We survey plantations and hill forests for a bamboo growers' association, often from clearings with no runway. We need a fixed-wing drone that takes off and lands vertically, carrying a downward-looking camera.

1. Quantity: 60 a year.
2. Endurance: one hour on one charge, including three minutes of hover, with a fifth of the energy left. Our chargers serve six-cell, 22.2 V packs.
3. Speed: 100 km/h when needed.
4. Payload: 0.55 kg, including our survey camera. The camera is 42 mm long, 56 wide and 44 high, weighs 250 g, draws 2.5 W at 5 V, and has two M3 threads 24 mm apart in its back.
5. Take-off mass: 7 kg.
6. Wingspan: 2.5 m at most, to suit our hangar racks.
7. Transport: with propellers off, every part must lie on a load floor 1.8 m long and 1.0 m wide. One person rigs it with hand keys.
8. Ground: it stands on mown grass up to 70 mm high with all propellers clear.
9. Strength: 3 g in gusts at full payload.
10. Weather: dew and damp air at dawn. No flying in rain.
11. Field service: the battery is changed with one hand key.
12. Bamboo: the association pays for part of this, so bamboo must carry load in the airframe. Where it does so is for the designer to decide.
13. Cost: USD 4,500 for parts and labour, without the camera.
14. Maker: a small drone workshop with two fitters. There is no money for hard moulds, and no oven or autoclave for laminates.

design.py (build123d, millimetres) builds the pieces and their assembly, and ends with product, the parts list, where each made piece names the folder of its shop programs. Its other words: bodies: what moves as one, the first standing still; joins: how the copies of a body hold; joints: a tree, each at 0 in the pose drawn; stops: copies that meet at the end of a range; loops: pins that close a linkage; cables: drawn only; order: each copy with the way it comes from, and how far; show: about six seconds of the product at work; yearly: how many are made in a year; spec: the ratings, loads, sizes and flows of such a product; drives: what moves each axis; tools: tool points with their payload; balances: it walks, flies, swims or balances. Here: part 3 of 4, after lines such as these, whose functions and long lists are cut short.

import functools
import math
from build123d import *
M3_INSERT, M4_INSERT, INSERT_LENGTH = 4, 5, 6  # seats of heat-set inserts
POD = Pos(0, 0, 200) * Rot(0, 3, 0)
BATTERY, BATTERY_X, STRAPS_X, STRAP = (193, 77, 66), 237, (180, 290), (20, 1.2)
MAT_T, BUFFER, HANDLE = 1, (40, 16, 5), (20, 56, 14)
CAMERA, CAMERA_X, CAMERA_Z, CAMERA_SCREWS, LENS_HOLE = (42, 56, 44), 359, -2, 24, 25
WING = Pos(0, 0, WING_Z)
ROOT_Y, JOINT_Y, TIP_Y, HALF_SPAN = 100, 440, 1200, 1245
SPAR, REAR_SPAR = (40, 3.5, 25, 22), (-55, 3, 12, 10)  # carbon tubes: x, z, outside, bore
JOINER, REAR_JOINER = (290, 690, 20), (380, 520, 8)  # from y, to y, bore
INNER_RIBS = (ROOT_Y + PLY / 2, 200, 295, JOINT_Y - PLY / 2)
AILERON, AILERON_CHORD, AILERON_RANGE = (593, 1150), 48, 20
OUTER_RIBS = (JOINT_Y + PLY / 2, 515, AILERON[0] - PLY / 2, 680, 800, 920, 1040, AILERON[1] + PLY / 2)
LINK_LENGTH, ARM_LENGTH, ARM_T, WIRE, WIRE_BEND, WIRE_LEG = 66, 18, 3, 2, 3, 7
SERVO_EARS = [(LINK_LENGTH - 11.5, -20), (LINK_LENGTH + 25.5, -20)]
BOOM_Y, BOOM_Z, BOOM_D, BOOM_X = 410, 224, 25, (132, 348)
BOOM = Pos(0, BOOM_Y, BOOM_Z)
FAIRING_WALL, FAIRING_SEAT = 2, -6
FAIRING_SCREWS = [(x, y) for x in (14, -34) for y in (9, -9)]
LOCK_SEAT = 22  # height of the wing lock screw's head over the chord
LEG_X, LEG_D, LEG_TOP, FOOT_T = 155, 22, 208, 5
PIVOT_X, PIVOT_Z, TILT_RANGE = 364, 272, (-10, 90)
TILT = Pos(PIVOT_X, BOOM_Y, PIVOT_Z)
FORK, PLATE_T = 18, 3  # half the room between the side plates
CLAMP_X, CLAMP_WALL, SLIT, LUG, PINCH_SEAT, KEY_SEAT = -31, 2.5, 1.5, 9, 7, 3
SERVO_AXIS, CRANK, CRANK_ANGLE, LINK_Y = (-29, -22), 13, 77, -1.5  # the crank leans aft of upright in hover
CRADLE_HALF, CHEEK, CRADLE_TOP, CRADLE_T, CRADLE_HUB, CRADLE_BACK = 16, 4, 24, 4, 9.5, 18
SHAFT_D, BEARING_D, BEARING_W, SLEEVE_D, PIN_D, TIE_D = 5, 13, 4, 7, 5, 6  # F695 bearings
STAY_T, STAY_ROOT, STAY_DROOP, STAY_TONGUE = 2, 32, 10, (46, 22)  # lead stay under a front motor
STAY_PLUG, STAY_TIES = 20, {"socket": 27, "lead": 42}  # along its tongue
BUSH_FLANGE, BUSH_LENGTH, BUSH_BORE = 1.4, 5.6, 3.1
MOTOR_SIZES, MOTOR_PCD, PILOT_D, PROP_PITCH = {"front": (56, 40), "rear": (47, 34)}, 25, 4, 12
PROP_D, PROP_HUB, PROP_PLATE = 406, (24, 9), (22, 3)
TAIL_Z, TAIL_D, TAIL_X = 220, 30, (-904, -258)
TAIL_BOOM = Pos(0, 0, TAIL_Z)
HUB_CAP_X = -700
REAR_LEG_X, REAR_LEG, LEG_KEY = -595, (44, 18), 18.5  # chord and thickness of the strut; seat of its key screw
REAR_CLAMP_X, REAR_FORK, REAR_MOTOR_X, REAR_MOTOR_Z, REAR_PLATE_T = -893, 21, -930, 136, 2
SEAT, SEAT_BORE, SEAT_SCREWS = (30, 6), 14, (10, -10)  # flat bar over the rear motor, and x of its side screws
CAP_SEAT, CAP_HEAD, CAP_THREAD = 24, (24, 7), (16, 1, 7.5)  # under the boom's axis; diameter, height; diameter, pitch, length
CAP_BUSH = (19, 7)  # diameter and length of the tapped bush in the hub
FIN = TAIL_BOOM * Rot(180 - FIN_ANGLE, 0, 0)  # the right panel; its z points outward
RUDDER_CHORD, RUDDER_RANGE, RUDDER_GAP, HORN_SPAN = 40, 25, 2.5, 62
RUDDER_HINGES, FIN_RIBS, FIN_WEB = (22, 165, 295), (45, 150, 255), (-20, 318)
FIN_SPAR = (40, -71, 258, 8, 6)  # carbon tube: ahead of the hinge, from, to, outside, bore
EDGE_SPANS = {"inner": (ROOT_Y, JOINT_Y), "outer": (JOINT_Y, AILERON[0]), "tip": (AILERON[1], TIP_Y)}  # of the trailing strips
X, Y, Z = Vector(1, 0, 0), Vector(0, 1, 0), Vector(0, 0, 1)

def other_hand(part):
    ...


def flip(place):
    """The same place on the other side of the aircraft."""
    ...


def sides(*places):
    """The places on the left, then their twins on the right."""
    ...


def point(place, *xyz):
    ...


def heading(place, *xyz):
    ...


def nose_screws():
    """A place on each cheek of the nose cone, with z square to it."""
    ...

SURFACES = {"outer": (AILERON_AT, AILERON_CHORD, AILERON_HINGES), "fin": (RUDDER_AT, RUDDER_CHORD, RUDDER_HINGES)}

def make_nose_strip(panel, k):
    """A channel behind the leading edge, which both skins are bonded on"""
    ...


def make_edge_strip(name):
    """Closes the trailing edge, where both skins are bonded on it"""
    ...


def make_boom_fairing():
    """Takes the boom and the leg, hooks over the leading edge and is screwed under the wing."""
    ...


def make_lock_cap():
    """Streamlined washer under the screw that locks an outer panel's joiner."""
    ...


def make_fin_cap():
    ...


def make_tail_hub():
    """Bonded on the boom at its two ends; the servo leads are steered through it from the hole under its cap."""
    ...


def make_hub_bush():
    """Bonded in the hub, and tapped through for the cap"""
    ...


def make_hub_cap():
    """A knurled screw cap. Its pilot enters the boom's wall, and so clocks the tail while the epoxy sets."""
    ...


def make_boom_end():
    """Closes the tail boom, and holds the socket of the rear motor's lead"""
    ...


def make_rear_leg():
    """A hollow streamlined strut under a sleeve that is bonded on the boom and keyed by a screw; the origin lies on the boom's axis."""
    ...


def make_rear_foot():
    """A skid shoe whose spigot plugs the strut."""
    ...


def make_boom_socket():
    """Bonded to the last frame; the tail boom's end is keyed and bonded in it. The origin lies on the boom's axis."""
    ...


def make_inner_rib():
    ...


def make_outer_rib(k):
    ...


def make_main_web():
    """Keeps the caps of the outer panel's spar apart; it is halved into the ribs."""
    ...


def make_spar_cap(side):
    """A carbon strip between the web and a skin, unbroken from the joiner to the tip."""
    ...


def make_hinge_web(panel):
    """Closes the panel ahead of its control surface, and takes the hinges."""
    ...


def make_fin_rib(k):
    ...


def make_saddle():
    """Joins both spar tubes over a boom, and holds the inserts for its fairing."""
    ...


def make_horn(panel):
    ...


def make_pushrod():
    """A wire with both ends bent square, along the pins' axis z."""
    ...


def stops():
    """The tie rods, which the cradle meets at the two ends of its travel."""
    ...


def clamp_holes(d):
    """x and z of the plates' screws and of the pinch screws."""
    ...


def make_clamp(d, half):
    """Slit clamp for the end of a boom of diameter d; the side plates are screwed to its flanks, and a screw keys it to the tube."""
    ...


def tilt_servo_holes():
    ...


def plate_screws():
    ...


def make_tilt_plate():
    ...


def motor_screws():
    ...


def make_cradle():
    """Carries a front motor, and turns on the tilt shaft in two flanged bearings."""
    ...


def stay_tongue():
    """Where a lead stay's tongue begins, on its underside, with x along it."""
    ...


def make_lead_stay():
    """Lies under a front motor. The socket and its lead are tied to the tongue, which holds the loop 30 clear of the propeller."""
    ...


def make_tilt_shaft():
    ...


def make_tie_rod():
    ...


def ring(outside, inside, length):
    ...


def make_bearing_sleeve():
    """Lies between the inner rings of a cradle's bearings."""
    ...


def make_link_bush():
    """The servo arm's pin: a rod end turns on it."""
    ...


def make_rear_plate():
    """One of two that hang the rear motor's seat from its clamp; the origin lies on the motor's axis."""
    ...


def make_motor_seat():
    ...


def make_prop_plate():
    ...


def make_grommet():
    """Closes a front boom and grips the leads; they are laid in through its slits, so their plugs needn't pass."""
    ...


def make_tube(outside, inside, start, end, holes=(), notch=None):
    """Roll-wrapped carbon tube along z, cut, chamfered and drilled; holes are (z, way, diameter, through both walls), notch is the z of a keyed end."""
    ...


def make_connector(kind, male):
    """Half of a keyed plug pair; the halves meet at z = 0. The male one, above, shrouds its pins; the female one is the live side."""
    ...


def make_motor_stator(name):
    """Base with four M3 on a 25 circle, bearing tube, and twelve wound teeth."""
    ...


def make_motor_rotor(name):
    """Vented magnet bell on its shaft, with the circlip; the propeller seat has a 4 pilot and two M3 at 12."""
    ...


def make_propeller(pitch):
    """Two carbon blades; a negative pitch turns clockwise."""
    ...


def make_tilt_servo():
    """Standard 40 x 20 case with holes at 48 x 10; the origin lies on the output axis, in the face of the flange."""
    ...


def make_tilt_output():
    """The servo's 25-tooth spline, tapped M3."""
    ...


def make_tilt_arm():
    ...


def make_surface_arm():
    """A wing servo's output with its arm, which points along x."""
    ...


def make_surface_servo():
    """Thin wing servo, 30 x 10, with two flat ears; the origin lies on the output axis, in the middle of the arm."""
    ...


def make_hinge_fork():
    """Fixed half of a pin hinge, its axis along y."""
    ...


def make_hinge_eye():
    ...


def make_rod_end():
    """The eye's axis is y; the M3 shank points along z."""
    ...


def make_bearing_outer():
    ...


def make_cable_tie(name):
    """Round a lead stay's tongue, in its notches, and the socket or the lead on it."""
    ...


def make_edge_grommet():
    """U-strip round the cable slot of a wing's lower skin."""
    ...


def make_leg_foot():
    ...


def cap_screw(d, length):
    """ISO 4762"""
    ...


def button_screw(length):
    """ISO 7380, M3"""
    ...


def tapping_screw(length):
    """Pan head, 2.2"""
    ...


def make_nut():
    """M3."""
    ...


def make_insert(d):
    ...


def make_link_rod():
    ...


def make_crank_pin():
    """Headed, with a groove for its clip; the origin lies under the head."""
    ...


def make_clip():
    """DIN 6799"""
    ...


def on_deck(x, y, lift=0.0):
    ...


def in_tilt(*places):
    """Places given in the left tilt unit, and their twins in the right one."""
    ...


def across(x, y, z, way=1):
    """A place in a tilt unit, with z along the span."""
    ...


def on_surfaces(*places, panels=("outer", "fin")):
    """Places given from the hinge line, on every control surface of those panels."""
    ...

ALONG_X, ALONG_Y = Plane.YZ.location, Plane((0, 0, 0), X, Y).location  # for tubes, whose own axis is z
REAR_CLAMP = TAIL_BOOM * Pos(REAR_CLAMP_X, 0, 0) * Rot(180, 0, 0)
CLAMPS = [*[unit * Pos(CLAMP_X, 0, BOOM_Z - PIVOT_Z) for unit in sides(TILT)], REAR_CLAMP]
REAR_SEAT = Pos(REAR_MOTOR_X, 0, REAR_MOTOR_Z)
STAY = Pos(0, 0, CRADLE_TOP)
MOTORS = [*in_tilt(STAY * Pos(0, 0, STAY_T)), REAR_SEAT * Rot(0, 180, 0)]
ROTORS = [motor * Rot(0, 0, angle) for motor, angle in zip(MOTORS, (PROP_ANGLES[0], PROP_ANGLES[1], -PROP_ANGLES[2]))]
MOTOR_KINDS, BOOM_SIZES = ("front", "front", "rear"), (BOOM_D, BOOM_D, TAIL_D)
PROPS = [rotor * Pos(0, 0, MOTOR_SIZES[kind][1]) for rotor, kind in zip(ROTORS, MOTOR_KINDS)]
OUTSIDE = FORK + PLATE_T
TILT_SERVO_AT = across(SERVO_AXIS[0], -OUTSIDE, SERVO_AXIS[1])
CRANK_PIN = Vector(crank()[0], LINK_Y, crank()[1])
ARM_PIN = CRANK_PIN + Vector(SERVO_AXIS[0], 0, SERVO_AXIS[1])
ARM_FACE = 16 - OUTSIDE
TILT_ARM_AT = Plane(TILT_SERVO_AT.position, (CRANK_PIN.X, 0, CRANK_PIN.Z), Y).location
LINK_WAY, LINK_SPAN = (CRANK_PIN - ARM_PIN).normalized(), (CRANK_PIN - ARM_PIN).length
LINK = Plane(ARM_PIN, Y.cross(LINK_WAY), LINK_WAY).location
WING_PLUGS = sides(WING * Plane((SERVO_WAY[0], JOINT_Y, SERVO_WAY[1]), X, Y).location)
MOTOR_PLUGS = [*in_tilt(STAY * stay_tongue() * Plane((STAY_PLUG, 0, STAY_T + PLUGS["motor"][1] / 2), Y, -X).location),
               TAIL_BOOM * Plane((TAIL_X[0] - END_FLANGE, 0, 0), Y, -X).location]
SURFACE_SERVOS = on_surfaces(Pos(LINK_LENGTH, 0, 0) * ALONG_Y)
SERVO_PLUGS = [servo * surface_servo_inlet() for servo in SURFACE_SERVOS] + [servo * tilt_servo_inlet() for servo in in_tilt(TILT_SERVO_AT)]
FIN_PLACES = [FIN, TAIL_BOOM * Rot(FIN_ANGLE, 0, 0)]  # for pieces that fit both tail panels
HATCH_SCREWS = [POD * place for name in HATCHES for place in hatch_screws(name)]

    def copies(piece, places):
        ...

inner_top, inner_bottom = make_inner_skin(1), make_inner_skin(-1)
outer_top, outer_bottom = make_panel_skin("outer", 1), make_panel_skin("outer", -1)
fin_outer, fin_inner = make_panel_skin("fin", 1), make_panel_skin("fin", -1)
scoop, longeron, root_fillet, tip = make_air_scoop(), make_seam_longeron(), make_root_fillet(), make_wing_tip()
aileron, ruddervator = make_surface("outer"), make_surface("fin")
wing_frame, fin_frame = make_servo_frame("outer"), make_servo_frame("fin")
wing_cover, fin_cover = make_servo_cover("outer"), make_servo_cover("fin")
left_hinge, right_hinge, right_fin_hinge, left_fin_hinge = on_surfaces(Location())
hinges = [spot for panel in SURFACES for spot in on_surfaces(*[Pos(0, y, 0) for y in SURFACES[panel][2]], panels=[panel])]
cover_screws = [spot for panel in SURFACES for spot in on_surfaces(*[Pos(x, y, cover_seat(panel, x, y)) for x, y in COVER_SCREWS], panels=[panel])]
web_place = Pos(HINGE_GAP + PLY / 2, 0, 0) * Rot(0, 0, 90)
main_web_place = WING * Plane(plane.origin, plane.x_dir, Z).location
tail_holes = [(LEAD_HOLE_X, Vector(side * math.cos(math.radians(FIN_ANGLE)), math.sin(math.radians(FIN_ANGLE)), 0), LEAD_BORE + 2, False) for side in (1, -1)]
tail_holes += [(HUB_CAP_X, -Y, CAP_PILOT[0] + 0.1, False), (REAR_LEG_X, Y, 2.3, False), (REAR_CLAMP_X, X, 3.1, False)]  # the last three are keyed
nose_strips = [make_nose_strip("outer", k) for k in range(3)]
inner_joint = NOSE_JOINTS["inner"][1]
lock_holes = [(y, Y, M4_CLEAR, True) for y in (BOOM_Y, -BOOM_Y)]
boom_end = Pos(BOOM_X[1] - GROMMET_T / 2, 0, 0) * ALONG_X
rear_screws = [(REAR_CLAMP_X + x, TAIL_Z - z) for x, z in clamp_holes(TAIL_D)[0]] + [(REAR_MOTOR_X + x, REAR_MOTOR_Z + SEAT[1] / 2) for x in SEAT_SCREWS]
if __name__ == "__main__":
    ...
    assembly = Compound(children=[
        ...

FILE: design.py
        WING * inner_bottom,  # Left inner bottom skin-1
        WING * other_hand(inner_bottom),  # Right inner bottom skin-1
        *copies(make_inner_rib(), sides(*[WING * Pos(0, y, 0) for y in INNER_RIBS])),  # Inner rib
        *copies(make_nose_strip("inner", 0), [WING * Pos(0, y - ROOT_Y, 0) for y in (ROOT_Y, inner_joint, -inner_joint, -JOINT_Y)]),  # Inner nose strip
        *copies(make_edge_strip("inner"), sides(WING * Pos(0, sum(EDGE_SPANS["inner"]) / 2, 0))),  # Inner trailing strip
        *copies(make_saddle(), sides(WING * Pos(0, BOOM_Y, 0))),  # Saddle
        *copies(make_edge_grommet(), sides(WING * Pos(0, BOOM_Y, 0))),  # Edge grommet
        *copies(make_insert(3), sides(*[WING * Pos(x, BOOM_Y + y, 0.5 - INSERT_LENGTH) * Rot(180, 0, 0) for x, y in FAIRING_SCREWS])),  # Saddle insert
        *copies(make_connector("wing", False), WING_PLUGS),  # Wing socket
        *copies(make_connector("wing", True), WING_PLUGS),  # Wing plug
        WING * outer_top,  # Left outer top skin-1
        WING * other_hand(outer_top),  # Right outer top skin-1
        WING * outer_bottom,  # Left outer bottom skin-1
        WING * other_hand(outer_bottom),  # Right outer bottom skin-1
        *copies(make_outer_rib(0), sides(WING * Pos(0, OUTER_RIBS[0], 0))),  # Outer rib A
        *copies(make_outer_rib(1), sides(WING * Pos(0, OUTER_RIBS[1], 0))),  # Outer rib B
        *copies(make_outer_rib(2), sides(WING * Pos(0, OUTER_RIBS[2], 0))),  # Outer rib C
        *copies(make_outer_rib(3), sides(WING * Pos(0, OUTER_RIBS[3], 0))),  # Outer rib D
        *copies(make_outer_rib(4), sides(WING * Pos(0, OUTER_RIBS[4], 0))),  # Outer rib E
        *copies(make_outer_rib(5), sides(WING * Pos(0, OUTER_RIBS[5], 0))),  # Outer rib F
        *copies(make_outer_rib(6), sides(WING * Pos(0, OUTER_RIBS[6], 0))),  # Outer rib G
        *copies(make_outer_rib(7), sides(WING * Pos(0, OUTER_RIBS[7], 0))),  # Outer rib H
        *copies(make_main_web(), sides(main_web_place)),  # Main web
        *copies(make_spar_cap(1), sides(main_web_place)),  # Upper spar cap
        *copies(make_spar_cap(-1), sides(main_web_place)),  # Lower spar cap
        WING * nose_strips[0],  # Left nose strip A-1
        WING * nose_strips[1],  # Left nose strip B-1
        WING * nose_strips[2],  # Left nose strip C-1
        WING * other_hand(nose_strips[0]),  # Right nose strip A-1
        WING * other_hand(nose_strips[1]),  # Right nose strip B-1
        WING * other_hand(nose_strips[2]),  # Right nose strip C-1
        *copies(make_edge_strip("outer"), sides(WING * Pos(0, sum(EDGE_SPANS["outer"]) / 2, 0))),  # Outer trailing strip
        *copies(make_edge_strip("tip"), sides(WING * Pos(0, sum(EDGE_SPANS["tip"]) / 2, 0))),  # Tip trailing strip
        *copies(make_hinge_web("outer"), on_surfaces(web_place, panels=["outer"])),  # Aileron web
        *copies(make_tube(SPAR[3] - 0.1, JOINER[2], *JOINER[:2], lock_holes[:1]), sides(WING * Pos(SPAR[0], 0, SPAR[1]) * ALONG_Y)),  # Main joiner
        *copies(make_tube(REAR_SPAR[3] - 0.1, REAR_JOINER[2], *REAR_JOINER[:2]), sides(WING * Pos(REAR_SPAR[0], 0, REAR_SPAR[1]) * ALONG_Y)),  # Rear joiner
        WING * tip,  # Left wing tip-1
        WING * other_hand(tip),  # Right wing tip-1
        *copies(make_lock_cap(), sides(WING * Pos(SPAR[0], BOOM_Y, 0))),  # Lock cap
        *copies(cap_screw(4, 40), sides(WING * Pos(SPAR[0], BOOM_Y, LOCK_SEAT))),  # Lock screw
        *copies(make_insert(4), sides(BOOM * Pos(SPAR[0], 0, -2))),  # Lock insert

        left_hinge * aileron,  # Left aileron-1
        right_hinge * other_hand(aileron),  # Right aileron-1
        right_fin_hinge * ruddervator,  # Right ruddervator-1
        left_fin_hinge * other_hand(ruddervator),  # Left ruddervator-1
        *copies(make_hinge_fork(), hinges),  # Hinge fork
        *copies(make_hinge_eye(), hinges),  # Hinge eye
        *copies(make_horn("outer"), [left_hinge, right_hinge]),  # Aileron horn
        *copies(make_horn("fin"), [right_fin_hinge, left_fin_hinge]),  # Ruddervator horn
        left_hinge * wing_frame,  # Left wing servo frame-1
        right_hinge * other_hand(wing_frame),  # Right wing servo frame-1
        right_fin_hinge * fin_frame,  # Right tail servo frame-1
        left_fin_hinge * other_hand(fin_frame),  # Left tail servo frame-1
        left_hinge * wing_cover,  # Left wing servo cover-1
        right_hinge * other_hand(wing_cover),  # Right wing servo cover-1
        right_fin_hinge * fin_cover,  # Right tail servo cover-1
        left_fin_hinge * other_hand(fin_cover),  # Left tail servo cover-1
        *copies(tapping_screw(9.5), cover_screws),  # Cover screw
        *copies(make_surface_servo(), SURFACE_SERVOS),  # Surface servo
        *copies(make_connector("servo", False), SERVO_PLUGS),  # Servo plug
        *copies(make_surface_arm(), on_surfaces(Plane((LINK_LENGTH, 0, 0), Z, Y).location)),  # Surface servo arm
        *copies(tapping_screw(6.5), on_surfaces(*[Pos(x, y, 1) for x, y in SERVO_EARS])),  # Ear screw
        *copies(make_pushrod(), on_surfaces(Pos(0, 0, ARM_LENGTH) * ALONG_Y)),  # Pushrod
        *copies(ring(5, WIRE - 0.1, 2.5), on_surfaces(*[across(x, -ARM_T / 2 - 0.2, ARM_LENGTH, -1) for x in (0, LINK_LENGTH)])),  # Rod keeper

        *copies(make_boom_fairing(), sides(BOOM)),  # Boom fairing
        *copies(cap_screw(3, 16), sides(*[BOOM * Pos(x, y, FAIRING_SEAT) * Rot(180, 0, 0) for x, y in FAIRING_SCREWS])),  # Fairing screw
        *copies(make_tube(BOOM_D, BOOM_D - 2, *BOOM_X, [(PIVOT_X + CLAMP_X, -X, 3.1, False)], BOOM_X[0]), [boom * ALONG_X for boom in sides(BOOM)]),  # Front boom
        *copies(make_grommet(), [BOOM * boom_end, flip(BOOM) * boom_end * Rot(0, 180, 0)]),  # Boom grommet
        *copies(make_tube(LEG_D, LEG_D - 2, FOOT_T, LEG_TOP), sides(Pos(LEG_X, BOOM_Y, 0))),  # Front leg
        *copies(make_leg_foot(), sides(Pos(LEG_X, BOOM_Y, 0))),  # Front foot
        *copies(make_clamp(BOOM_D, FORK), CLAMPS[:2]),  # Tilt clamp
        *copies(cap_screw(3, 16), [clamp * across(x, -PINCH_SEAT, z, -1) for clamp, d in zip(CLAMPS, BOOM_SIZES) for x, z in clamp_holes(d)[1]]),  # Pinch screw
        *copies(button_screw(5), [clamp * across(0, -d / 2 - KEY_SEAT, 0, -1) for clamp, d in zip(CLAMPS, BOOM_SIZES)]),  # Key screw
        *copies(make_tilt_plate(), in_tilt(*[Pos(0, way * (FORK + PLATE_T / 2), 0) for way in (-1, 1)])),  # Tilt plate
        *copies(button_screw(8), in_tilt(*[across(x, way * OUTSIDE, z, way) for way in (-1, 1) for x, z in plate_screws() + stops()])),  # Plate screw
        *copies(make_tie_rod(), in_tilt(*[across(x, -FORK, z) for x, z in stops()])),  # Tie rod
        *copies(make_tilt_shaft(), in_tilt(across(0, 0.2 - OUTSIDE, 0))),  # Tilt shaft
        *copies(ring(7, 3.2, 0.5), in_tilt(*[across(0, way * OUTSIDE, 0, way) for way in (-1, 1)])),  # Shaft washer
        *copies(button_screw(8), in_tilt(*[across(0, way * (OUTSIDE + 0.5), 0, way) for way in (-1, 1)])),  # Shaft screw
        *copies(ring(SLEEVE_D, SHAFT_D + 0.05, 1), in_tilt(*[across(0, way * (FORK - 1), 0, way) for way in (-1, 1)])),  # Shim
        *copies(make_bearing_outer(), in_tilt(*[across(0, way * CRADLE_HALF, 0, way) for way in (-1, 1)])),  # Bearing outer ring
        *copies(ring(7.6, SHAFT_D, BEARING_W), in_tilt(*[across(0, way * (CRADLE_HALF + 1 - BEARING_W), 0, way) for way in (-1, 1)])),  # Bearing inner ring
        *copies(make_bearing_sleeve(), in_tilt(across(0, BEARING_W - CRADLE_HALF - 1, 0))),  # Bearing sleeve
        *copies(make_cradle(), sides(TILT)),  # Cradle
        *copies(make_crank_pin(), in_tilt(across(CRANK_PIN.X, -CRADLE_HALF, CRANK_PIN.Z))),  # Crank pin
        *copies(make_clip(), in_tilt(across(CRANK_PIN.X, CRADLE_HALF + 0.12, CRANK_PIN.Z))),  # Crank clip
        *copies(make_tilt_servo(), in_tilt(TILT_SERVO_AT)),  # Tilt servo
        *copies(make_tilt_output(), in_tilt(TILT_SERVO_AT)),  # Tilt servo output
        *copies(button_screw(6), in_tilt(*[across(x, -OUTSIDE - 2.5, z, -1) for x, z in tilt_servo_holes()])),  # Servo screw
        *copies(make_tilt_arm(), in_tilt(TILT_ARM_AT)),  # Tilt arm
        *copies(button_screw(6), in_tilt(across(SERVO_AXIS[0], ARM_FACE, SERVO_AXIS[1]))),  # Arm screw
        *copies(make_link_bush(), in_tilt(across(ARM_PIN.X, ARM_FACE, ARM_PIN.Z))),  # Link bush
        *copies(ring(7, 3.2, 0.5), in_tilt(across(ARM_PIN.X, ARM_FACE + BUSH_LENGTH, ARM_PIN.Z))),  # Link washer
        *copies(button_screw(10), in_tilt(across(ARM_PIN.X, ARM_FACE + BUSH_LENGTH + 0.5, ARM_PIN.Z))),  # Link screw
        *copies(make_rod_end(), in_tilt(LINK, LINK * Pos(0, 0, LINK_SPAN) * Rot(0, 180, 0))),  # Rod end
        *copies(make_link_rod(), in_tilt(LINK * Pos(0, 0, LINK_SPAN / 2 + 10))),  # Link rod
        *copies(make_nut(), in_tilt(LINK * Pos(0, 0, 14.5), LINK * Pos(0, 0, LINK_SPAN - 14.5 - 2.4))),  # Link nut

        *copies(make_lead_stay(), in_tilt(STAY)),  # Lead stay
        *copies(make_cable_tie("lead"), in_tilt(STAY * stay_tongue() * Pos(STAY_TIES["lead"], 0, 0))),  # Cable tie
        *copies(make_cable_tie("socket"), in_tilt(STAY * stay_tongue() * Pos(STAY_TIES["socket"], 0, 0))),  # Socket tie
        *copies(make_connector("motor", False), MOTOR_PLUGS),  # Motor socket
        *copies(make_connector("motor", True), MOTOR_PLUGS),  # Motor plug
        *copies(make_motor_stator("front"), MOTORS[:2]),  # Motor stator
        *copies(make_motor_rotor("front"), ROTORS[:2]),  # Motor rotor
        MOTORS[2] * make_motor_stator("rear"),  # Rear motor stator-1
        ROTORS[2] * make_motor_rotor("rear"),  # Rear motor rotor-1
        *copies(cap_screw(3, 10), [motor * Pos(x, y, -CRADLE_T - STAY_T) * Rot(180, 0, 0) for motor in MOTORS[:2] for x, y in motor_screws()]),  # Motor screw
        *copies(cap_screw(3, 10), [REAR_SEAT * Pos(x, y, SEAT[1]) for x, y in motor_screws()]),  # Rear motor screw
        PROPS[0] * make_propeller(-254),  # Left propeller-1
        PROPS[1] * make_propeller(254),  # Right propeller-1
        PROPS[2] * make_propeller(152),  # Rear propeller-1
        *copies(make_prop_plate(), [prop * Pos(0, 0, PROP_HUB[1]) for prop in PROPS]),  # Propeller plate
        *copies(button_screw(18), [prop * Pos(x * PROP_PITCH / 2, 0, PROP_HUB[1] + PROP_PLATE[1]) for prop in PROPS for x in (1, -1)]),  # Propeller screw

        TAIL_BOOM * ALONG_X * make_tube(TAIL_D, TAIL_D - 2, *TAIL_X, tail_holes, TAIL_X[1]),  # Tail boom-1
        TAIL_BOOM * Pos(TAIL_X[0], 0, 0) * make_boom_end(),  # Boom end-1
        TAIL_BOOM * make_boom_socket(),  # Boom socket-1
        TAIL_BOOM * Pos(REAR_LEG_X, 0, 0) * make_rear_leg(),  # Rear leg-1
        TAIL_BOOM * Pos(REAR_LEG_X, 0, LEG_KEY) * tapping_screw(6.5),  # Leg screw-1
        Pos(REAR_LEG_X, 0, 0) * make_rear_foot(),  # Rear foot-1
        TAIL_BOOM * make_tail_hub(),  # Tail hub-1
        TAIL_BOOM * Pos(HUB_CAP_X, 0, -CAP_SEAT) * make_hub_bush(),  # Hub bush-1
        TAIL_BOOM * Pos(HUB_CAP_X, 0, -CAP_SEAT) * make_hub_cap(),  # Hub cap-1
        FIN * fin_outer,  # Right tail outer skin-1
        flip(FIN) * other_hand(fin_outer),  # Left tail outer skin-1
        FIN * fin_inner,  # Right tail inner skin-1
        flip(FIN) * other_hand(fin_inner),  # Left tail inner skin-1
        *copies(make_fin_rib(0), on_surfaces(Pos(0, FIN_RIBS[0], 0), panels=["fin"])),  # Tail rib A
        *copies(make_fin_rib(1), on_surfaces(Pos(0, FIN_RIBS[1], 0), panels=["fin"])),  # Tail rib B
        *copies(make_fin_rib(2), on_surfaces(Pos(0, FIN_RIBS[2], 0), panels=["fin"])),  # Tail rib C
        *copies(make_hinge_web("fin"), on_surfaces(web_place, panels=["fin"])),  # Tail web
        *copies(make_tube(*FIN_SPAR[3:], *FIN_SPAR[1:3]), on_surfaces(Pos(FIN_SPAR[0], 0, 0) * ALONG_Y, panels=["fin"])),  # Tail spar
        *copies(make_nose_strip("fin", 0), FIN_PLACES),  # Tail nose strip A
        *copies(make_nose_strip("fin", 1), FIN_PLACES),  # Tail nose strip B
        *copies(make_fin_cap(), FIN_PLACES),  # Tail tip
        REAR_CLAMP * make_clamp(TAIL_D, REAR_FORK),  # Rear clamp-1
        REAR_SEAT * make_motor_seat(),  # Motor seat-1
        *copies(make_rear_plate(), sides(REAR_SEAT * Pos(0, REAR_FORK + REAR_PLATE_T / 2, 0))),  # Rear plate
        *copies(button_screw(6), sides(*[across(x, REAR_FORK + REAR_PLATE_T, z) for x, z in rear_screws])),  # Rear plate screw
    ])


# ---- The product

def made(material, finish, *names):
    return {name: {"folder": name.lower().replace(" ", "_"), "material": material, "finish": finish} for name in names}


def standard(size, *names):
    return {name: {"bought": size} for name in names}


def unit(what, material, finish, grams=None, threads=()):
    """A bought part that is modelled here; threads are its tapped M3 holes, from and to."""
    holes = [{"male": False, "d": 3, "pitch": 0.5, "from": list(a), "to": list(b)} for a, b in threads]
    return {"bought": what, "material": material, "finish": finish, **({"grams": grams} if grams else {}), **({"threads": holes} if holes else {})}


def handed(*names):
    return [f"{hand} {name}" for name in names for hand in ("Left", "Right")]


def n(name, *numbers):
    return [f"{name}-{k}" for k in numbers]

def nth(name, k, count):
    """The k-th set of count copies."""
    return n(name, *range((k - 1) * count + 1, k * count + 1))


AMBER, WING_GREY, WHITE, BLACK = "#e39a3b paint", "#937865 paint", "#f4efe8 plastic", "#1c1917 plastic"
CARBON, ANODISED = "#211d1a plastic", "#1c1917 anodised aluminium"
MOTOR, REAR_MOTOR = "brushless outrunner motor 5020, 470 rpm/V, 22.2 V 1300 W, 60 A", "brushless outrunner motor 4114, 400 rpm/V, 22.2 V 1000 W"
TILT_DRIVE = "digital servo 40 x 20 x 38, steel gears 300:1, 7.4 V 3 A, 3.4 N m"
SURFACE_DRIVE = "digital wing servo 30 x 10 x 32, metal gears 250:1, 7.4 V 1.2 A, 0.8 N m"
OUTER_RIB_NAMES, FIN_RIB_NAMES = [f"Outer rib {c}" for c in "ABCDEFGH"], [f"Tail rib {c}" for c in "ABC"]
NOSE_STRIP_NAMES, FIN_STRIP_NAMES = [f"nose strip {c}" for c in "ABC"], [f"Tail nose strip {c}" for c in "AB"]
STATOR_THREADS = [((x, y, 0), (x, y, 5)) for x, y in motor_screws()]
ROTOR_THREADS = {name: [((way * PROP_PITCH / 2, 0, height), (way * PROP_PITCH / 2, 0, height - 7)) for way in (1, -1)] for name, (_, height) in MOTOR_SIZES.items()}

PIECES = {
    **made("ABS", AMBER, "Lower shell", "Upper shell", *handed("tail outer skin", "tail inner skin")),
    **made("ABS", WING_GREY, *handed("inner top skin", "inner bottom skin", "outer top skin", "outer bottom skin")),
    **made("spruce", WING_GREY, *handed("aileron")),
    **made("spruce", AMBER, *handed("ruddervator")),
    **made("spruce", "spruce", "Inner trailing strip", "Outer trailing strip", "Tip trailing strip"),
    **made("PA12", AMBER, "Nose cone", "Front hatch", "Rear hatch", "Tail tip"),
    **made("PA12", WING_GREY, *handed("root fillet")),
    **made("PA12", WHITE, "Boom fairing", "Lock cap", "Front sill", "Rear sill", "Nose ring", "Saddle", "Boom socket", "Aileron horn", "Ruddervator horn",
           "Deck stand", "Battery stop", "Inner nose strip", *FIN_STRIP_NAMES,
           *handed("wing tip", "wing servo cover", "tail servo cover", "wing servo frame", "tail servo frame", *NOSE_STRIP_NAMES)),
    **made("PA12", BLACK, "Tail collar", "Tail hub", "Boom end", "Rear leg", "Rear foot", "Front mast", "Rear mast", *handed("air scoop")),
    **made("plywood", "plywood", "Nose frame", "Main frame", "Rear frame", "Boom frame", "Side web", "Battery tray", "Power deck", "Rear deck", "Avionics deck",
           "Inner rib", *OUTER_RIB_NAMES, *FIN_RIB_NAMES),
    **made("bamboo", "bamboo", "Seam longeron", "Keel rail", "Main web", "Aileron web", "Tail web"),
    **made("aluminium 6061-T6", "aluminium", "Tilt clamp", "Rear clamp", "Tie rod", "Bearing sleeve", "Propeller plate", "Hub bush", "Payload post"),
    **made("aluminium 6061-T6", ANODISED, "Tilt plate", "Cradle", "Motor seat"),
    **made("aluminium 6061-T6", "#7a1612 anodised aluminium", "Hub cap"),
    **made("aluminium 5052-H32", ANODISED, "Rear plate", "Lead stay"),
    **made("stainless steel 303", "stainless steel", "Tilt shaft", "Link bush"),
    **made("stainless steel 304", "stainless steel", "Pushrod"),
    **made("rubber EPDM", "black rubber", "Battery mat", "Boom grommet"),
    **made("foam", "dark grey foam", "Damping pad", "Battery buffer"),
    **made("FR4", "green", "Power board"),
    **standard("ISO7380 M3x5", "Key screw"),
    **standard("ISO7380 M3x6", "Servo screw", "Arm screw", "Rear plate screw"),
    **standard("ISO7380 M3x8", "Hatch screw", "Deck screw", "Board screw", "Camera screw", "Plate screw", "Shaft screw"),
    **standard("ISO7380 M3x10", "Link screw"),
    **standard("ISO7380 M3x18", "Propeller screw"),
    **standard("ISO4762 M3x10", "Motor screw", "Rear motor screw"),
    **standard("ISO4762 M3x16", "Fairing screw", "Pinch screw"),
    **standard("ISO4762 M4x40", "Lock screw"),
    **standard("TAPPING 2.2x6.5", "Ear screw", "Leg screw"),
    **standard("TAPPING 2.2x9.5", "Cover screw", "Nose screw"),
    **standard("ISO4032 M3", "Link nut"),
    **standard("ISO7089 M3", "Shaft washer", "Link washer"),
    **standard("INSERT M3x6", "Hatch insert", "Saddle insert", "Stand insert"),
    **standard("INSERT M4x6", "Lock insert"),
    **standard("DIN6799 4", "Crank clip"),
    **standard("ROD M3x20", "Link rod"),
    "Main spar": unit("carbon tube 25 x 22 x 880, cut and drilled", "carbon fibre", CARBON, 150),
    "Rear spar": unit("carbon tube 12 x 10 x 393", "carbon fibre", CARBON, 21),
    "Main joiner": unit("carbon tube 22 x 20 x 400, ground, cut and drilled", "carbon fibre", CARBON, 39),
    "Rear joiner": unit("carbon tube 10 x 8 x 140, ground", "carbon fibre", CARBON, 6),
    "Front boom": unit("carbon tube 25 x 23 x 216, notched and drilled", "carbon fibre", CARBON, 25),
    "Front leg": unit("carbon tube 22 x 20 x 203", "carbon fibre", CARBON, 21),
    "Tail boom": unit("carbon tube 30 x 28 x 646, notched and drilled", "carbon fibre", CARBON, 91),
    "Tail spar": unit("carbon tube 8 x 6 x 329", "carbon fibre", CARBON, 11),
    **{f"{name} spar cap": unit("pultruded carbon strip 6 x 0.8 x 749", "carbon fibre", CARBON, 5.5) for name in ("Upper", "Lower")},
    "Front foot": unit("tapered rubber ferrule for 22 tube", "rubber", "black rubber", 6),
    "Crank pin": unit("grooved clevis pin 5 x 34", "stainless steel", "steel", 5.7),
    "Motor stator": unit(MOTOR, "aluminium", ANODISED, 168, STATOR_THREADS),
    "Motor rotor": unit(MOTOR, "steel", ANODISED, 97, ROTOR_THREADS["front"]),
    "Rear motor stator": unit(REAR_MOTOR, "aluminium", ANODISED, 112, STATOR_THREADS),
    "Rear motor rotor": unit(REAR_MOTOR, "steel", ANODISED, 68, ROTOR_THREADS["rear"]),
    "Left propeller": unit("carbon propeller 16 x 10, clockwise", "carbon fibre", CARBON, 36),
    "Right propeller": unit("carbon propeller 16 x 10, anticlockwise", "carbon fibre", CARBON, 36),
    "Rear propeller": unit("carbon propeller 16 x 6", "carbon fibre", CARBON, 34),
    "Tilt servo": unit(TILT_DRIVE, "aluminium", BLACK, 62),
    "Tilt servo output": unit(TILT_DRIVE, "steel", "steel", 2, [((0, 0, 14.5), (0, 0, 7))]),
    "Tilt arm": unit("servo arm, 25-tooth spline", "aluminium", "aluminium", 2, [((CRANK, 0, 16), (CRANK, 0, 13))]),
    "Rod end": unit("rod end M3 with a bronze-lined 5 eye", "steel", "steel", 3, [((0, 0, 14.5), (0, 0, 7))]),
    "Bearing outer ring": unit("flanged ball bearing F695ZZ, 5 x 13 x 4", "steel", "steel", 2),
    "Bearing inner ring": unit("flanged ball bearing F695ZZ, 5 x 13 x 4", "steel", "steel", 0.7),
    "Shim": unit("shim ring 5 x 7 x 1", "stainless steel", "steel"),
    "Surface servo": unit(SURFACE_DRIVE, "aluminium", "#8c1c24 anodised aluminium", 26),
    "Surface servo arm": unit(SURFACE_DRIVE, "PA6-GF30", BLACK, 2),
    "Hinge fork": unit("nylon pin hinge, 3 shank", "PA6", WHITE, 0.2),
    "Hinge eye": unit("nylon pin hinge, 3 shank", "PA6", WHITE, 0.2),
    "Rod keeper": unit("elastic push-on keeper for 2 wire", "TPU", BLACK, 0.1),
    "Battery": unit("semi-solid lithium-ion battery 6S 22.2 V 22 Ah 10C, with handle, protection board and thermistor", "plastic", "#23262b plastic", 2000),
    "Main fuse": unit("bolt-down fuse 150 A 32 V in an in-line holder", "PA6", BLACK, 25),
    "Motor fuse": unit("solder-down fuse 80 A 32 V", "PA6", BLACK, 3),
    **{name: {**unit("cable tie 2.5 wide", "PA6", BLACK, 0.2), "flexible": True} for name in ("Cable tie", "Socket tie")},
    "Edge grommet": unit("rubber edge strip for 1 sheet", "rubber", "black rubber", 1),
    "Battery strap": {**unit("hook-and-loop strap 20 wide", "fabric", "black fabric", 6), "flexible": True},
    "Battery socket": unit("QS8-S anti-spark connector, 110 A, 300 A peak: half with shrouded pins", "PA6", BLACK, 19),
    "Battery plug": unit("QS8-S anti-spark connector, 110 A, 300 A peak: half with sleeves", "PA6", BLACK, 19),
    "Controller plug": unit("XT60 connector, 60 A peak: half with sleeves", "PA6", "yellow plastic", 3.5),
    "Motor socket": unit("MR60 three-pole connector, 60 A peak: half with sleeves", "PA6", BLACK, 4),
    "Motor plug": unit("MR60 three-pole connector, 60 A peak: half with shrouded pins", "PA6", BLACK, 4),
    "Rail plug": unit("XT30 connector, 15 A: half with sleeves", "PA6", "yellow plastic", 1),
    "Servo plug": unit("3-pin keyed servo plug, 3 A", "PA6", BLACK, 0.4),
    "Wing socket": unit("3-pin wing connector socket, 5 A", "PA6", "green plastic", 2),
    "Wing plug": unit("3-pin wing connector plug, 5 A", "PA6", "green plastic", 2),
    "Motor controller": unit("brushless motor controller 6S 80 A", "aluminium", "#2b3440 anodised aluminium", 55),
    "Autopilot": unit("autopilot 5 V 2.5 W, with gyros, accelerometers, barometer, two supply inputs and current-limited ports", "plastic", "#d9731a plastic", 50),
    "Servo regulator": unit("switching regulator 22.2 V to 7.4 V 15 A and to 5 V 3 A", "aluminium", "#2a58a0 anodised aluminium", 25),
    "Control receiver": unit("2.4 GHz control receiver, 5 V 0.3 W", "plastic", BLACK, 8),
    "Telemetry radio": unit("telemetry radio 900 MHz, 5 V 1 W", "aluminium", "aluminium", 22),
    "Telemetry antenna": unit("900 MHz puck antenna", "plastic", BLACK, 18),
    "Satellite receiver": unit("GNSS receiver with compass, buzzer and safety switch, 5 V 0.7 W", "plastic", BLACK, 30),
    "Airspeed sensor": unit("differential pressure sensor, 5 V 0.05 W", "plastic", BLACK, 5),
    "Pitot": unit("pitot-static tube 4 x 95", "aluminium", "aluminium", 4),
    "Camera": unit("daylight and thermal survey camera, 5 V 2.5 W", "aluminium", BLACK, 250, [((-18, y * CAMERA_SCREWS / 2, 0), (-12, y * CAMERA_SCREWS / 2, 0)) for y in (1, -1)]),
}
CAP_SIZE = {"d": CAP_THREAD[0], "pitch": CAP_THREAD[1]}
PIECES["Hub cap"]["threads"] = [{"male": True, **CAP_SIZE, "from": [0, 0, CAP_THREAD[2]], "to": [0, 0, 2]}]
PIECES["Hub bush"]["threads"] = [{"male": False, **CAP_SIZE, "from": [0, 0, 0], "to": [0, 0, CAP_BUSH[1]]}]

HANDS = ((1, "Left"), (2, "Right"))
FINS = ((1, "Right"), (2, "Left"))
CONTROLS = (  # number, joint, panel, surface, horn, hand
    (1, "left aileron", "outer", "Left aileron-1", "Aileron horn-1", "Left"), (2, "right aileron", "outer", "Right aileron-1", "Aileron horn-2", "Right"),
    (3, "right ruddervator", "fin", "Right ruddervator-1", "Ruddervator horn-1", "Right"), (4, "left ruddervator", "fin", "Left ruddervator-1", "Ruddervator horn-2", "Left"))
ROTOR_NAMES = (  # number, joint, propeller, motor, rated and peak torque
    (1, "left rotor", "Left propeller-1", ["Motor stator-1", "Motor rotor-1"], 1.0, 1.2), (2, "right rotor", "Right propeller-1", ["Motor stator-2", "Motor rotor-2"], 1.0, 1.2),
    (3, "rear rotor", "Rear propeller-1", ["Rear motor stator-1", "Rear motor rotor-1"], 0.6, 1.0))
FRAME_COPIES = ["Nose frame-1", "Main frame-1", "Rear frame-1", "Boom frame-1"]
bodies, joints, loops, drives, stop_list, joins = {"airframe": []}, [], [], [], [], []


def xyz(vector):
    return [round(v, 4) for v in vector]


def hinge(name, on, at, axis, travel=None, moves=None):
    joints.append({"name": name, "type": "hinge", "on": on, "moves": moves or name, "at": xyz(at), "axis": xyz(axis), **({"range": list(travel)} if travel else {})})


def join(how, firsts, seconds):
    """Each of the first copies to each of the second."""
    listed = lambda copies: [copies] if isinstance(copies, str) else copies
    joins.extend([a, b, how] for a in listed(firsts) for b in listed(seconds))


def glue(firsts, seconds):
    join("glue", firsts, seconds)


def inner_strips(k):
    return [*nth("Inner nose strip", k, 2), f"Inner trailing strip-{k}"]


def outer_strips(k, hand):
    return [*[f"{hand} {name}-1" for name in NOSE_STRIP_NAMES], f"Outer trailing strip-{k}", f"Tip trailing strip-{k}"]


# Tilt: the servo's arm and the cradle's crank are equal and parallel, so the cradle follows one to one
for k, hand in HANDS:
    side, place = hand.lower(), lambda spot: in_tilt(Pos(spot))[k - 1].position
    nacelle, arm, link = f"{side} nacelle", f"{side} tilt arm", f"{side} tilt link"
    bodies[nacelle] = [f"{name}-{k}" for name in ("Cradle", "Crank pin", "Crank clip", "Lead stay", "Motor stator", "Motor plug", "Motor socket", "Cable tie", "Socket tie")]
    bodies[nacelle] += [*nth("Bearing outer ring", k, 2), *nth("Motor screw", k, 4)]
    bodies[arm] = [f"{name}-{k}" for name in ("Tilt servo output", "Tilt arm", "Arm screw", "Link bush", "Link washer", "Link screw")]
    bodies[link] = [f"Link rod-{k}", *nth("Rod end", k, 2), *nth("Link nut", k, 2)]
    hinge(f"{side} tilt", "airframe", place((0, 0, 0)), Y, TILT_RANGE, nacelle)
    hinge(arm, "airframe", place((SERVO_AXIS[0], ARM_FACE - 5, SERVO_AXIS[1])), Y)
    hinge(link, arm, place(ARM_PIN), Y)
    loops.append({"between": [link, nacelle], "at": xyz(place(CRANK_PIN)), "axis": xyz(Y)})
    drives.append({"joint": f"{side} tilt", "by": [f"Tilt servo-{k}", f"Tilt servo output-{k}"], "rated": 1.2, "peak": 3.4, "speed": 300})
    stop_list += [{"joint": f"{side} tilt", "at": angle, "between": [f"Cradle-{k}", rod]} for angle, rod in zip(TILT_RANGE, nth("Tie rod", k, 2))]
    join("press", f"Cradle-{k}", nth("Bearing outer ring", k, 2))  # their flanges and the shims keep the bearings in
    join("press", f"Tilt arm-{k}", f"Tilt servo output-{k}")  # a 25-tooth spline under a screw
    join("tie", [f"Cable tie-{k}", f"Socket tie-{k}"], f"Lead stay-{k}")
    join("tie", f"Socket tie-{k}", f"Motor socket-{k}")
    join("clamp", f"Tilt clamp-{k}", f"Front boom-{k}")

# Rotors: direct drive. A front one hovers with the payload at 30 N, 5800 rpm, 0.72 N m and 37 A, and lifts 50 N at 7500 rpm, 1.2 N m and 60 A;
# the rear one hovers at 20 N and lifts 40. The screws of motors, propellers, clamps and tilt units go in with threadlocker
for k, name, propeller, motor, rated, peak in ROTOR_NAMES:
    bodies[name] = [motor[1], propeller, f"Propeller plate-{k}", *nth("Propeller screw", k, 2)]
    hinge(name, ("left nacelle", "right nacelle", "airframe")[k - 1], point(MOTORS[k - 1], 0, 0, MOTOR_SIZES[MOTOR_KINDS[k - 1]][1] / 2), Z)
    drives.append({"joint": name, "by": motor, "rated": rated, "peak": peak, "speed": 45000})

# Control surfaces: servo arm and horn are equal and parallel
for k, name, panel, surface, horn, hand in CONTROLS:
    place, travel = lambda *spot: on_surfaces(Pos(*spot))[k - 1].position, AILERON_RANGE if panel == "outer" else RUDDER_RANGE
    axis = (place(0, 1, 0) - place(0, 0, 0)) * (1 if k % 2 else -1)
    bodies[name] = [surface, horn, *nth("Hinge eye", k, 3)]
    bodies[f"{name} arm"] = [f"Surface servo arm-{k}"]
    bodies[f"{name} rod"] = [f"Pushrod-{k}", *nth("Rod keeper", k, 2)]
    hinge(name, "airframe", place(0, SURFACES[panel][2][1], 0), axis, (-travel, travel))
    hinge(f"{name} arm", "airframe", place(LINK_LENGTH, -6, 0), axis)
    hinge(f"{name} rod", f"{name} arm", place(LINK_LENGTH, 0, ARM_LENGTH), axis)
    loops.append({"between": [f"{name} rod", name], "at": xyz(place(0, 0, ARM_LENGTH)), "axis": xyz(axis)})
    drives.append({"joint": name, "by": [f"Surface servo-{k}", f"Surface servo arm-{k}"], "rated": 0.3, "peak": 0.8, "speed": 400})
    glue(surface, [horn, *nth("Hinge eye", k, 3)])
    glue(f"Aileron web-{k}" if panel == "outer" else f"Tail web-{k - 2}", nth("Hinge fork", k, 3))
    join("press", f"Pushrod-{k}", nth("Rod keeper", k, 2))

glue(["Lower shell-1", "Upper shell-1"], [*FRAME_COPIES, *n("Seam longeron", 1, 2), "Nose ring-1", "Tail collar-1"])
glue(n("Seam longeron", 1, 2), FRAME_COPIES)
glue(n("Keel rail", 1, 2), [*FRAME_COPIES[:3], "Battery tray-1", "Power deck-1", "Rear deck-1"])
glue(n("Side web", 1, 2), ["Main frame-1", "Rear frame-1", "Main spar-1"])
glue("Upper shell-1", ["Front sill-1", "Rear sill-1", "Front mast-1", "Left root fillet-1", "Right root fillet-1"])
glue("Lower shell-1", ["Left air scoop-1", "Right air scoop-1", *n("Payload post", 1, 2, 3, 4)])
glue("Power deck-1", [*n("Motor controller", 1, 2), *n("Deck stand", 1, 2), "Main fuse-1"])
glue("Power board-1", n("Motor fuse", 1, 2, 3))  # soldered
glue("Battery tray-1", ["Battery mat-1", "Battery stop-1", "Telemetry radio-1"])
glue("Avionics deck-1", ["Damping pad-1", "Servo regulator-1", "Control receiver-1"])
glue("Rear mast-1", ["Rear hatch-1", "Satellite receiver-1"])
for pair in (("Damping pad", "Autopilot"), ("Front mast", "Telemetry antenna"), ("Nose frame", "Airspeed sensor"), ("Nose cone", "Pitot"),
             ("Main frame", "Battery socket"), ("Boom frame", "Boom socket"), ("Rear leg", "Rear foot"), ("Nose frame", "Battery buffer")):
    glue(*[f"{name}-1" for name in pair])
join("press", "Front sill-1", n("Hatch insert", 1, 2))  # all inserts are knurled and melted in
join("press", "Rear sill-1", n("Hatch insert", 3, 4))
for k in (1, 2):
    join("press", f"Deck stand-{k}", n("Stand insert", *range(k, 9, 2)))
    glue(f"Keel rail-{k}", n("Payload post", k, k + 2))
glue("Rear deck-1", "Motor controller-3")
join("tie", n("Battery strap", 1, 2), ["Battery-1", "Battery tray-1"])  # closed by hook and loop

# Plugs are held by their sprung contacts, and pulled by hand
for pair in (("Battery plug-1", "Battery socket-1"), ("Rail plug-1", "Servo regulator-1"), ("Rail plug-2", "Autopilot-1"),
             *zip(nth("Controller plug", 1, 3), nth("Motor controller", 1, 3)), *zip(nth("Motor plug", 1, 3), nth("Motor socket", 1, 3)),
             *zip(nth("Servo plug", 1, 6), nth("Surface servo", 1, 4) + nth("Tilt servo", 1, 2))):
    join("press", *pair)

# Wing, booms and legs
for k, hand in HANDS:
    inner, outer = ([f"{hand} {panel} {face} skin-1" for face in ("top", "bottom")] for panel in ("inner", "outer"))
    ribs, outer_ribs = nth("Inner rib", k, 4), [f"{name}-{k}" for name in OUTER_RIB_NAMES]
    glue([*ribs, f"Saddle-{k}"], [*inner, "Main spar-1"])
    glue([*ribs, f"Side web-{k}"], f"Rear spar-{k}")
    caps = [f"Upper spar cap-{k}", f"Lower spar cap-{k}"]
    glue(inner, inner_strips(k))
    glue(outer, outer_strips(k, hand))
    glue(f"Edge grommet-{k}", inner[1])
    glue(ribs[0], f"{hand} root fillet-1")
    glue(ribs[-1], f"Wing socket-{k}")
    glue(outer, [*outer_ribs, f"Aileron web-{k}", f"{hand} wing tip-1", f"{hand} wing servo frame-1"])
    glue(f"Main web-{k}", [*outer_ribs[1:], *caps])
    for skin, cap in zip(outer, caps):
        glue(skin, cap)
    glue(f"Main joiner-{k}", outer_ribs[:4])
    glue(f"Rear joiner-{k}", outer_ribs[:2])
    glue(f"Wing plug-{k}", outer_ribs[0])
    glue(f"Lock cap-{k}", inner[0])
    glue(f"Boom fairing-{k}", [f"Front boom-{k}", f"Front leg-{k}"])
    glue(f"Front foot-{k}", f"Front leg-{k}")
    join("press", f"Saddle-{k}", nth("Saddle insert", k, 4))
    join("press", f"Boom fairing-{k}", f"Lock insert-{k}")
    join("press", f"Front boom-{k}", f"Boom grommet-{k}")

# Tail: all that stands on the boom is keyed to it, and set level in the building jig while the epoxy cures
glue("Tail boom-1", ["Boom socket-1", "Tail collar-1", "Rear leg-1", "Tail hub-1", "Boom end-1"])
glue("Boom end-1", "Motor socket-3")
glue("Tail hub-1", "Hub bush-1")
join("clamp", "Rear clamp-1", "Tail boom-1")
for k, hand in FINS:
    ribs, strips = ([f"{name}-{k}" for name in names] for names in (FIN_RIB_NAMES, FIN_STRIP_NAMES))
    glue([f"{hand} tail outer skin-1", f"{hand} tail inner skin-1"], [*ribs, *strips, f"Tail web-{k}", f"Tail tip-{k}", f"{hand} tail servo frame-1", "Tail hub-1"])
    glue(f"Tail spar-{k}", [*ribs, "Tail hub-1"])


# ---- Order of assembly. The wing's leads are laid before a panel is closed. The others are threaded, plug first, once boom or hub is on;
# a motor's lead goes in from its socket's end, with its bullet connectors first.

def put(copies, way=None, travel=20):
    step = {"put": [copies] if isinstance(copies, str) else copies}
    return {**step, "from": xyz(way), "travel": travel} if way else step


def group(name, *steps):
    return {"group": name, "steps": list(steps)}


def each(copies, way, travel):
    return [put(copy, way, travel) for copy in copies]


AHEAD, UP = heading(POD, 1, 0, 0), heading(POD, 0, 0, 1)


def hatch_way(k):
    return heading(HATCH_SCREWS[k - 1], 0, 0, 1)


def moved_in(copy, *moves):
    """Through a hatch: moves are (ahead, up) or (ahead, up, left) in the pod, from the place outward."""
    return {"put": [copy], "path": [xyz(AHEAD * ahead + UP * up + Y * sum(left)) for ahead, up, *left in moves]}


def plugged(copy, place):
    """A female half, pushed along z into the inlet at this place."""
    return put(copy, heading(place, 0, 0, -1), 8)


def pod_steps():
    for k in (1, 2):
        yield group(f"deck stand {k}", put(f"Deck stand-{k}"), put(n("Stand insert", *range(k, 9, 2)), UP))
    yield group("power deck", put("Power deck-1"), put("@deck stand 1", UP), put("@deck stand 2", UP))
    yield group("boom frame", put("Boom frame-1"), put("Boom socket-1", AHEAD))
    yield group("pod frame", put("Main frame-1"), put(n("Keel rail", 1, 2), AHEAD, 320), put(n("Side web", 1, 2), -AHEAD, 10),
                put("Rear frame-1", -AHEAD, 90), put("Nose frame-1", AHEAD, 10), put("Seam longeron-1", Y, 60), put("@boom frame", -Y, 100), put("Seam longeron-2", -Y, 60),
                put(["Battery tray-1", "Rear deck-1"], UP, 120), put(["Battery mat-1", "Battery stop-1"], UP), put("Battery buffer-1", -AHEAD), put(n("Payload post", 1, 2, 3, 4), -UP),
                {"put": n("Battery strap", 1, 2), "in_place": "threaded"}, put("@power deck", UP, 130), put("Battery socket-1", -AHEAD, 25))
    for name, inserts in (("Front", (1, 2)), ("Rear", (3, 4))):
        yield group(f"{name.lower()} sill", put(f"{name} sill-1"), *[put(f"Hatch insert-{k}", hatch_way(k)) for k in inserts])
    yield group("pod top", put("Upper shell-1"), put("@front sill", -UP, 100), put("@rear sill", -UP, 100), put("Front mast-1", UP), put("Telemetry antenna-1", UP))
    yield put("Lower shell-1")
    yield put("Left air scoop-1", Y)
    yield put("Right air scoop-1", -Y)
    yield put("@pod frame", UP, 100)
    yield put("Nose ring-1", UP, 50)
    yield put("Tail collar-1", UP, 40)
    yield put("Tail boom-1", -X, 160)
    yield put("@pod top", UP, 100)


def control_steps(k):
    """Of one panel: what is built aside, the hinging of its surface, and servo, pushrod and cover."""
    _, name, panel, surface, horn, hand = CONTROLS[k - 1]
    spot = lambda *xyz: on_surfaces(Pos(*xyz))[k - 1].position
    ahead, out, top = (spot(*axis) - spot(0, 0, 0) for axis in (X, Y, Z))
    aside = [group(name, put(surface), put(horn, top), *[put(list(pair), ahead) for pair in zip(nth("Hinge fork", k, 3), nth("Hinge eye", k, 3))]),
             group(f"{name} servo", put([f"Surface servo-{k}", f"Surface servo arm-{k}"]), plugged(f"Servo plug-{k}", SERVO_PLUGS[k - 1]))]
    controls = [{"put": [f"@{name} servo"], "path": [xyz(out * 5), xyz(top * 30)]}, put(nth("Ear screw", k, 2), top, 30),
                put(f"Pushrod-{k}", out, 10), put(nth("Rod keeper", k, 2), -out, 6),
                put(f"{hand} {'wing' if panel == 'outer' else 'tail'} servo cover-1", top, 25), put(nth("Cover screw", k, 4), top)]
    return aside, put(f"@{name}", -ahead, 70), controls


def tilt_steps(k, hand):
    side, out = hand.lower(), Y * (1 if k == 1 else -1)
    plates, screws, shims, washers, shaft_screws = (nth(name, k, count) for name, count in (("Tilt plate", 2), ("Plate screw", 8), ("Shim", 2), ("Shaft washer", 2), ("Shaft screw", 2)))
    bearings, ends, nuts = list(zip(nth("Bearing outer ring", k, 2), nth("Bearing inner ring", k, 2))), nth("Rod end", k, 2), nth("Link nut", k, 2)
    yield group(f"{side} nacelle", put(f"Cradle-{k}"), put(f"Lead stay-{k}", Z), put([f"Motor stator-{k}", f"Motor rotor-{k}"], Z), put(nth("Motor screw", k, 4), -Z, 40),
                put(list(bearings[0]), -out), put(f"Bearing sleeve-{k}", out, 35), put(list(bearings[1]), out))
    yield group(f"{side} link", put(f"Link rod-{k}"), put(nuts[0], -LINK_WAY), put(nuts[1], LINK_WAY), put(ends[0], -LINK_WAY), put(ends[1], LINK_WAY), put(f"Link bush-{k}", -out))
    yield group(f"{side} tilt unit", put(f"Tilt clamp-{k}"), put(plates[0], -out), put(screws[:2], -out), put([f"Tilt servo-{k}", f"Tilt servo output-{k}"], -out),
                put(nth("Servo screw", k, 4), -out, 35), put(f"Tilt arm-{k}", out, 30), put(f"Arm screw-{k}", out, 30),
                put(f"Tilt shaft-{k}", out), put(washers[0], -out), put(shaft_screws[0], -out), put(shims[0], out, 45), put(f"@{side} nacelle", out, 45),
                put(f"@{side} link", Vector(-1, 0, 0.3).normalized(), 60), put(f"Link washer-{k}", out, 25), put(f"Link screw-{k}", out, 30),
                put(f"Crank pin-{k}", -out, 45), put(f"Crank clip-{k}", -X, 12),
                put(nth("Tie rod", k, 2), out, 45), put(screws[2:4], -out), put(shims[1], out), put(plates[1], out), put(screws[4:], out), put(washers[1], out), put(shaft_screws[1], out))


def wing_steps(k, hand):
    side, out, ribs = hand.lower(), Y * (1 if k == 1 else -1), nth("Inner rib", k, 4)
    aside, hinged, controls = control_steps(k)
    yield from aside
    yield group(f"{side} saddle", put(f"Saddle-{k}"), put(nth("Saddle insert", k, 4), -Z))
    yield group(f"{side} bottom skin", put(f"{hand} inner bottom skin-1"), {"put": [f"Edge grommet-{k}"], "in_place": "threaded"})
    yield group(f"{side} outer panel", put(f"{hand} outer bottom skin-1"), put(f"Lower spar cap-{k}", Z), put(f"Main web-{k}", Z), put([f"{name}-{k}" for name in OUTER_RIB_NAMES], Z, 40),
                put(f"Upper spar cap-{k}", Z), put(f"Aileron web-{k}", Z, 40), *each(outer_strips(k, hand), Z, 30),
                put([f"Main joiner-{k}", f"Rear joiner-{k}", f"Wing plug-{k}"], -out, 260), put(f"{hand} wing servo frame-1", Z, 40),
                put(f"{hand} outer top skin-1", Z, 30), put(f"{hand} wing tip-1", out), hinged, *controls)
    yield group(f"{side} boom", put(f"Boom fairing-{k}"), put(f"Lock insert-{k}", Z), put(f"Front boom-{k}", X, 110), put(f"Front leg-{k}", -Z, 40), put(f"Front foot-{k}", -Z))
    yield group(f"{side} motor plugs", put(f"Motor plug-{k}"), plugged(f"Motor socket-{k}", MOTOR_PLUGS[k - 1]))
    yield from tilt_steps(k, hand)
    # Ribs and saddle are threaded on the spars and bonded there in the open; the skins follow
    yield put(f"Rear spar-{k}", out, 70)
    yield from (put(ribs[:3], out, 350), put(f"@{side} saddle", out, 60), put(ribs[3], out), put(f"Wing socket-{k}", out))
    yield from (put(f"@{side} bottom skin", -Z, 30), *each(inner_strips(k), Z, 30), put(f"{hand} inner top skin-1", Z, 30))
    yield put(f"@{side} boom", Vector(1, 0, -0.2).normalized(), 120)
    yield put(nth("Fairing screw", k, 4), -Z, 40)
    yield put(f"Boom grommet-{k}", X)
    yield put(f"@{side} tilt unit", X, 40)
    yield put([f"Key screw-{k}", *nth("Pinch screw", k, 2)], -Y, 30)
    yield plugged(f"Servo plug-{k + 4}", SERVO_PLUGS[k + 3])
    yield put(f"@{side} motor plugs", Z)
    yield {"put": [f"Socket tie-{k}", f"Cable tie-{k}"], "in_place": "tied"}
    yield put(f"@{side} outer panel", out, 160)
    yield put(f"Lock cap-{k}", Z)
    yield put(f"Lock screw-{k}", Z, 50)


def tail_steps():
    panels, fittings = [], []
    for k, hand in FINS:
        spot = lambda *xyz: on_surfaces(Pos(*xyz))[k + 1].position
        out, top = spot(0, 1, 0) - spot(0, 0, 0), spot(0, 0, 1) - spot(0, 0, 0)
        aside, hinged, controls = control_steps(k + 2)
        yield from aside
        yield group(f"{hand.lower()} tail", put(f"{hand} tail inner skin-1"), put([*[f"{name}-{k}" for name in FIN_RIB_NAMES], f"{hand} tail servo frame-1"], top), put(f"Tail web-{k}", top),
                    *each([f"{name}-{k}" for name in FIN_STRIP_NAMES], top, 20), put(f"Tail spar-{k}", -out, 340), put(f"{hand} tail outer skin-1", top), put(f"Tail tip-{k}", out), hinged)
        panels.append(put(f"@{hand.lower()} tail", out, 70))
        fittings += controls
    yield group("tail", put("Tail hub-1"), put("Hub bush-1", -Z), *panels)
    yield group("rear leg", put("Rear leg-1"), put("Rear foot-1", -Z))
    yield group("boom end", put("Boom end-1"), put("Motor socket-3", -X))
    yield group("rear drive", put("Motor seat-1"), put(ROTOR_NAMES[2][3], -Z), put(n("Rear motor screw", 1, 2, 3, 4), Z),
                put("Rear plate-1", Y), put("Rear plate-2", -Y), put("Rear clamp-1", Z, 30), put(nth("Rear plate screw", 1, 4), Y), put(nth("Rear plate screw", 2, 4), -Y))
    yield from (put("@rear leg", -X, 350), put("Leg screw-1", Z), put("@tail", -X, 270), put("Hub cap-1", -Z))
    yield from fittings  # the servos go in once their leads have been threaded through boom and hub
    yield from (put("@boom end", -X), put("@rear drive", -X, 40), put(["Key screw-3", *n("Pinch screw", 5, 6)], Y, 30), put("Motor plug-3", -X))


def last_steps():
    """All the equipment goes into the finished airframe through the hatches and the nose, and comes out the same way."""
    yield moved_in("Motor controller-3", (0, 8, -12), (100, 0), (0, 130))
    yield from (moved_in(copy, (0, 35), (-62, 0), (0, 100)) for copy in n("Motor controller", 1, 2))
    yield moved_in("Telemetry radio-1", (0, 14), (40, 0), (0, 120))
    yield group("power board", put("Power board-1"), put(n("Motor fuse", 1, 2, 3), UP))
    yield put("@power board", UP, 130)
    yield put("Main fuse-1", UP, 130)
    yield put(n("Board screw", 1, 2, 3, 4), UP, 130)
    yield from (moved_in(copy, (-8, 0), (0, 130)) for copy in n("Controller plug", 1, 2))
    yield moved_in("Controller plug-3", (7, 0), (0, 25), (45, 0), (0, 110))
    yield group("avionics", put("Avionics deck-1"), put(["Damping pad-1", "Servo regulator-1", "Control receiver-1"], UP), put("Autopilot-1", UP), put("Rail plug-2", UP))
    yield moved_in("@avionics", (0, 1), (12, 0), (0, 100))
    yield put(n("Deck screw", 1, 2, 3, 4), UP, 100)
    yield moved_in("Rail plug-1", (-7, 0), (0, 100))
    yield moved_in("Airspeed sensor-1", (5, 0), (0, -25), (70, 0))
    yield put("Camera-1", AHEAD, 70)
    yield from (moved_in(copy, (-40, 0), (0, 100)) for copy in n("Camera screw", 1, 2))
    yield group("nose", put("Nose cone-1"), put("Pitot-1", AHEAD, 30))
    yield put("@nose", AHEAD)
    yield from (put(f"Nose screw-{k}", heading(POD * place, 0, 0, 1)) for k, place in enumerate(nose_screws(), 1))
    top_edge = point(on_deck(BATTERY_X, 0, MAT_T), BATTERY[0] / 2, 0, BATTERY[2])  # lifted by its handle, the pack tips over its stop
    yield {**moved_in("Battery-1", (-16.5, 0), (0, 120)), "turn": {"at": xyz(top_edge), "axis": xyz(Y), "angle": 3.6}}
    yield moved_in("Battery plug-1", (26, 0), (0, 50))
    yield group("rear hatch", put("Rear hatch-1"), put("Rear mast-1", UP), put("Satellite receiver-1", UP))
    yield put("Front hatch-1", UP, 40)
    yield put("@rear hatch", UP, 40)
    yield from (put(f"Hatch screw-{k}", hatch_way(k)) for k in (1, 2, 3, 4))
    for k, _, propeller, *_ in ROTOR_NAMES:
        way = heading(MOTORS[k - 1], 0, 0, 1)
        yield from (put(propeller, way), put(f"Propeller plate-{k}", way), put(nth("Propeller screw", k, 2), way, 25))


order = [*pod_steps(), put("Left root fillet-1", Y, 60), put("Right root fillet-1", -Y, 60), put("Main spar-1", Y, 560),
         *[step for k, hand in HANDS for step in wing_steps(k, hand)], *tail_steps(), *last_steps()]
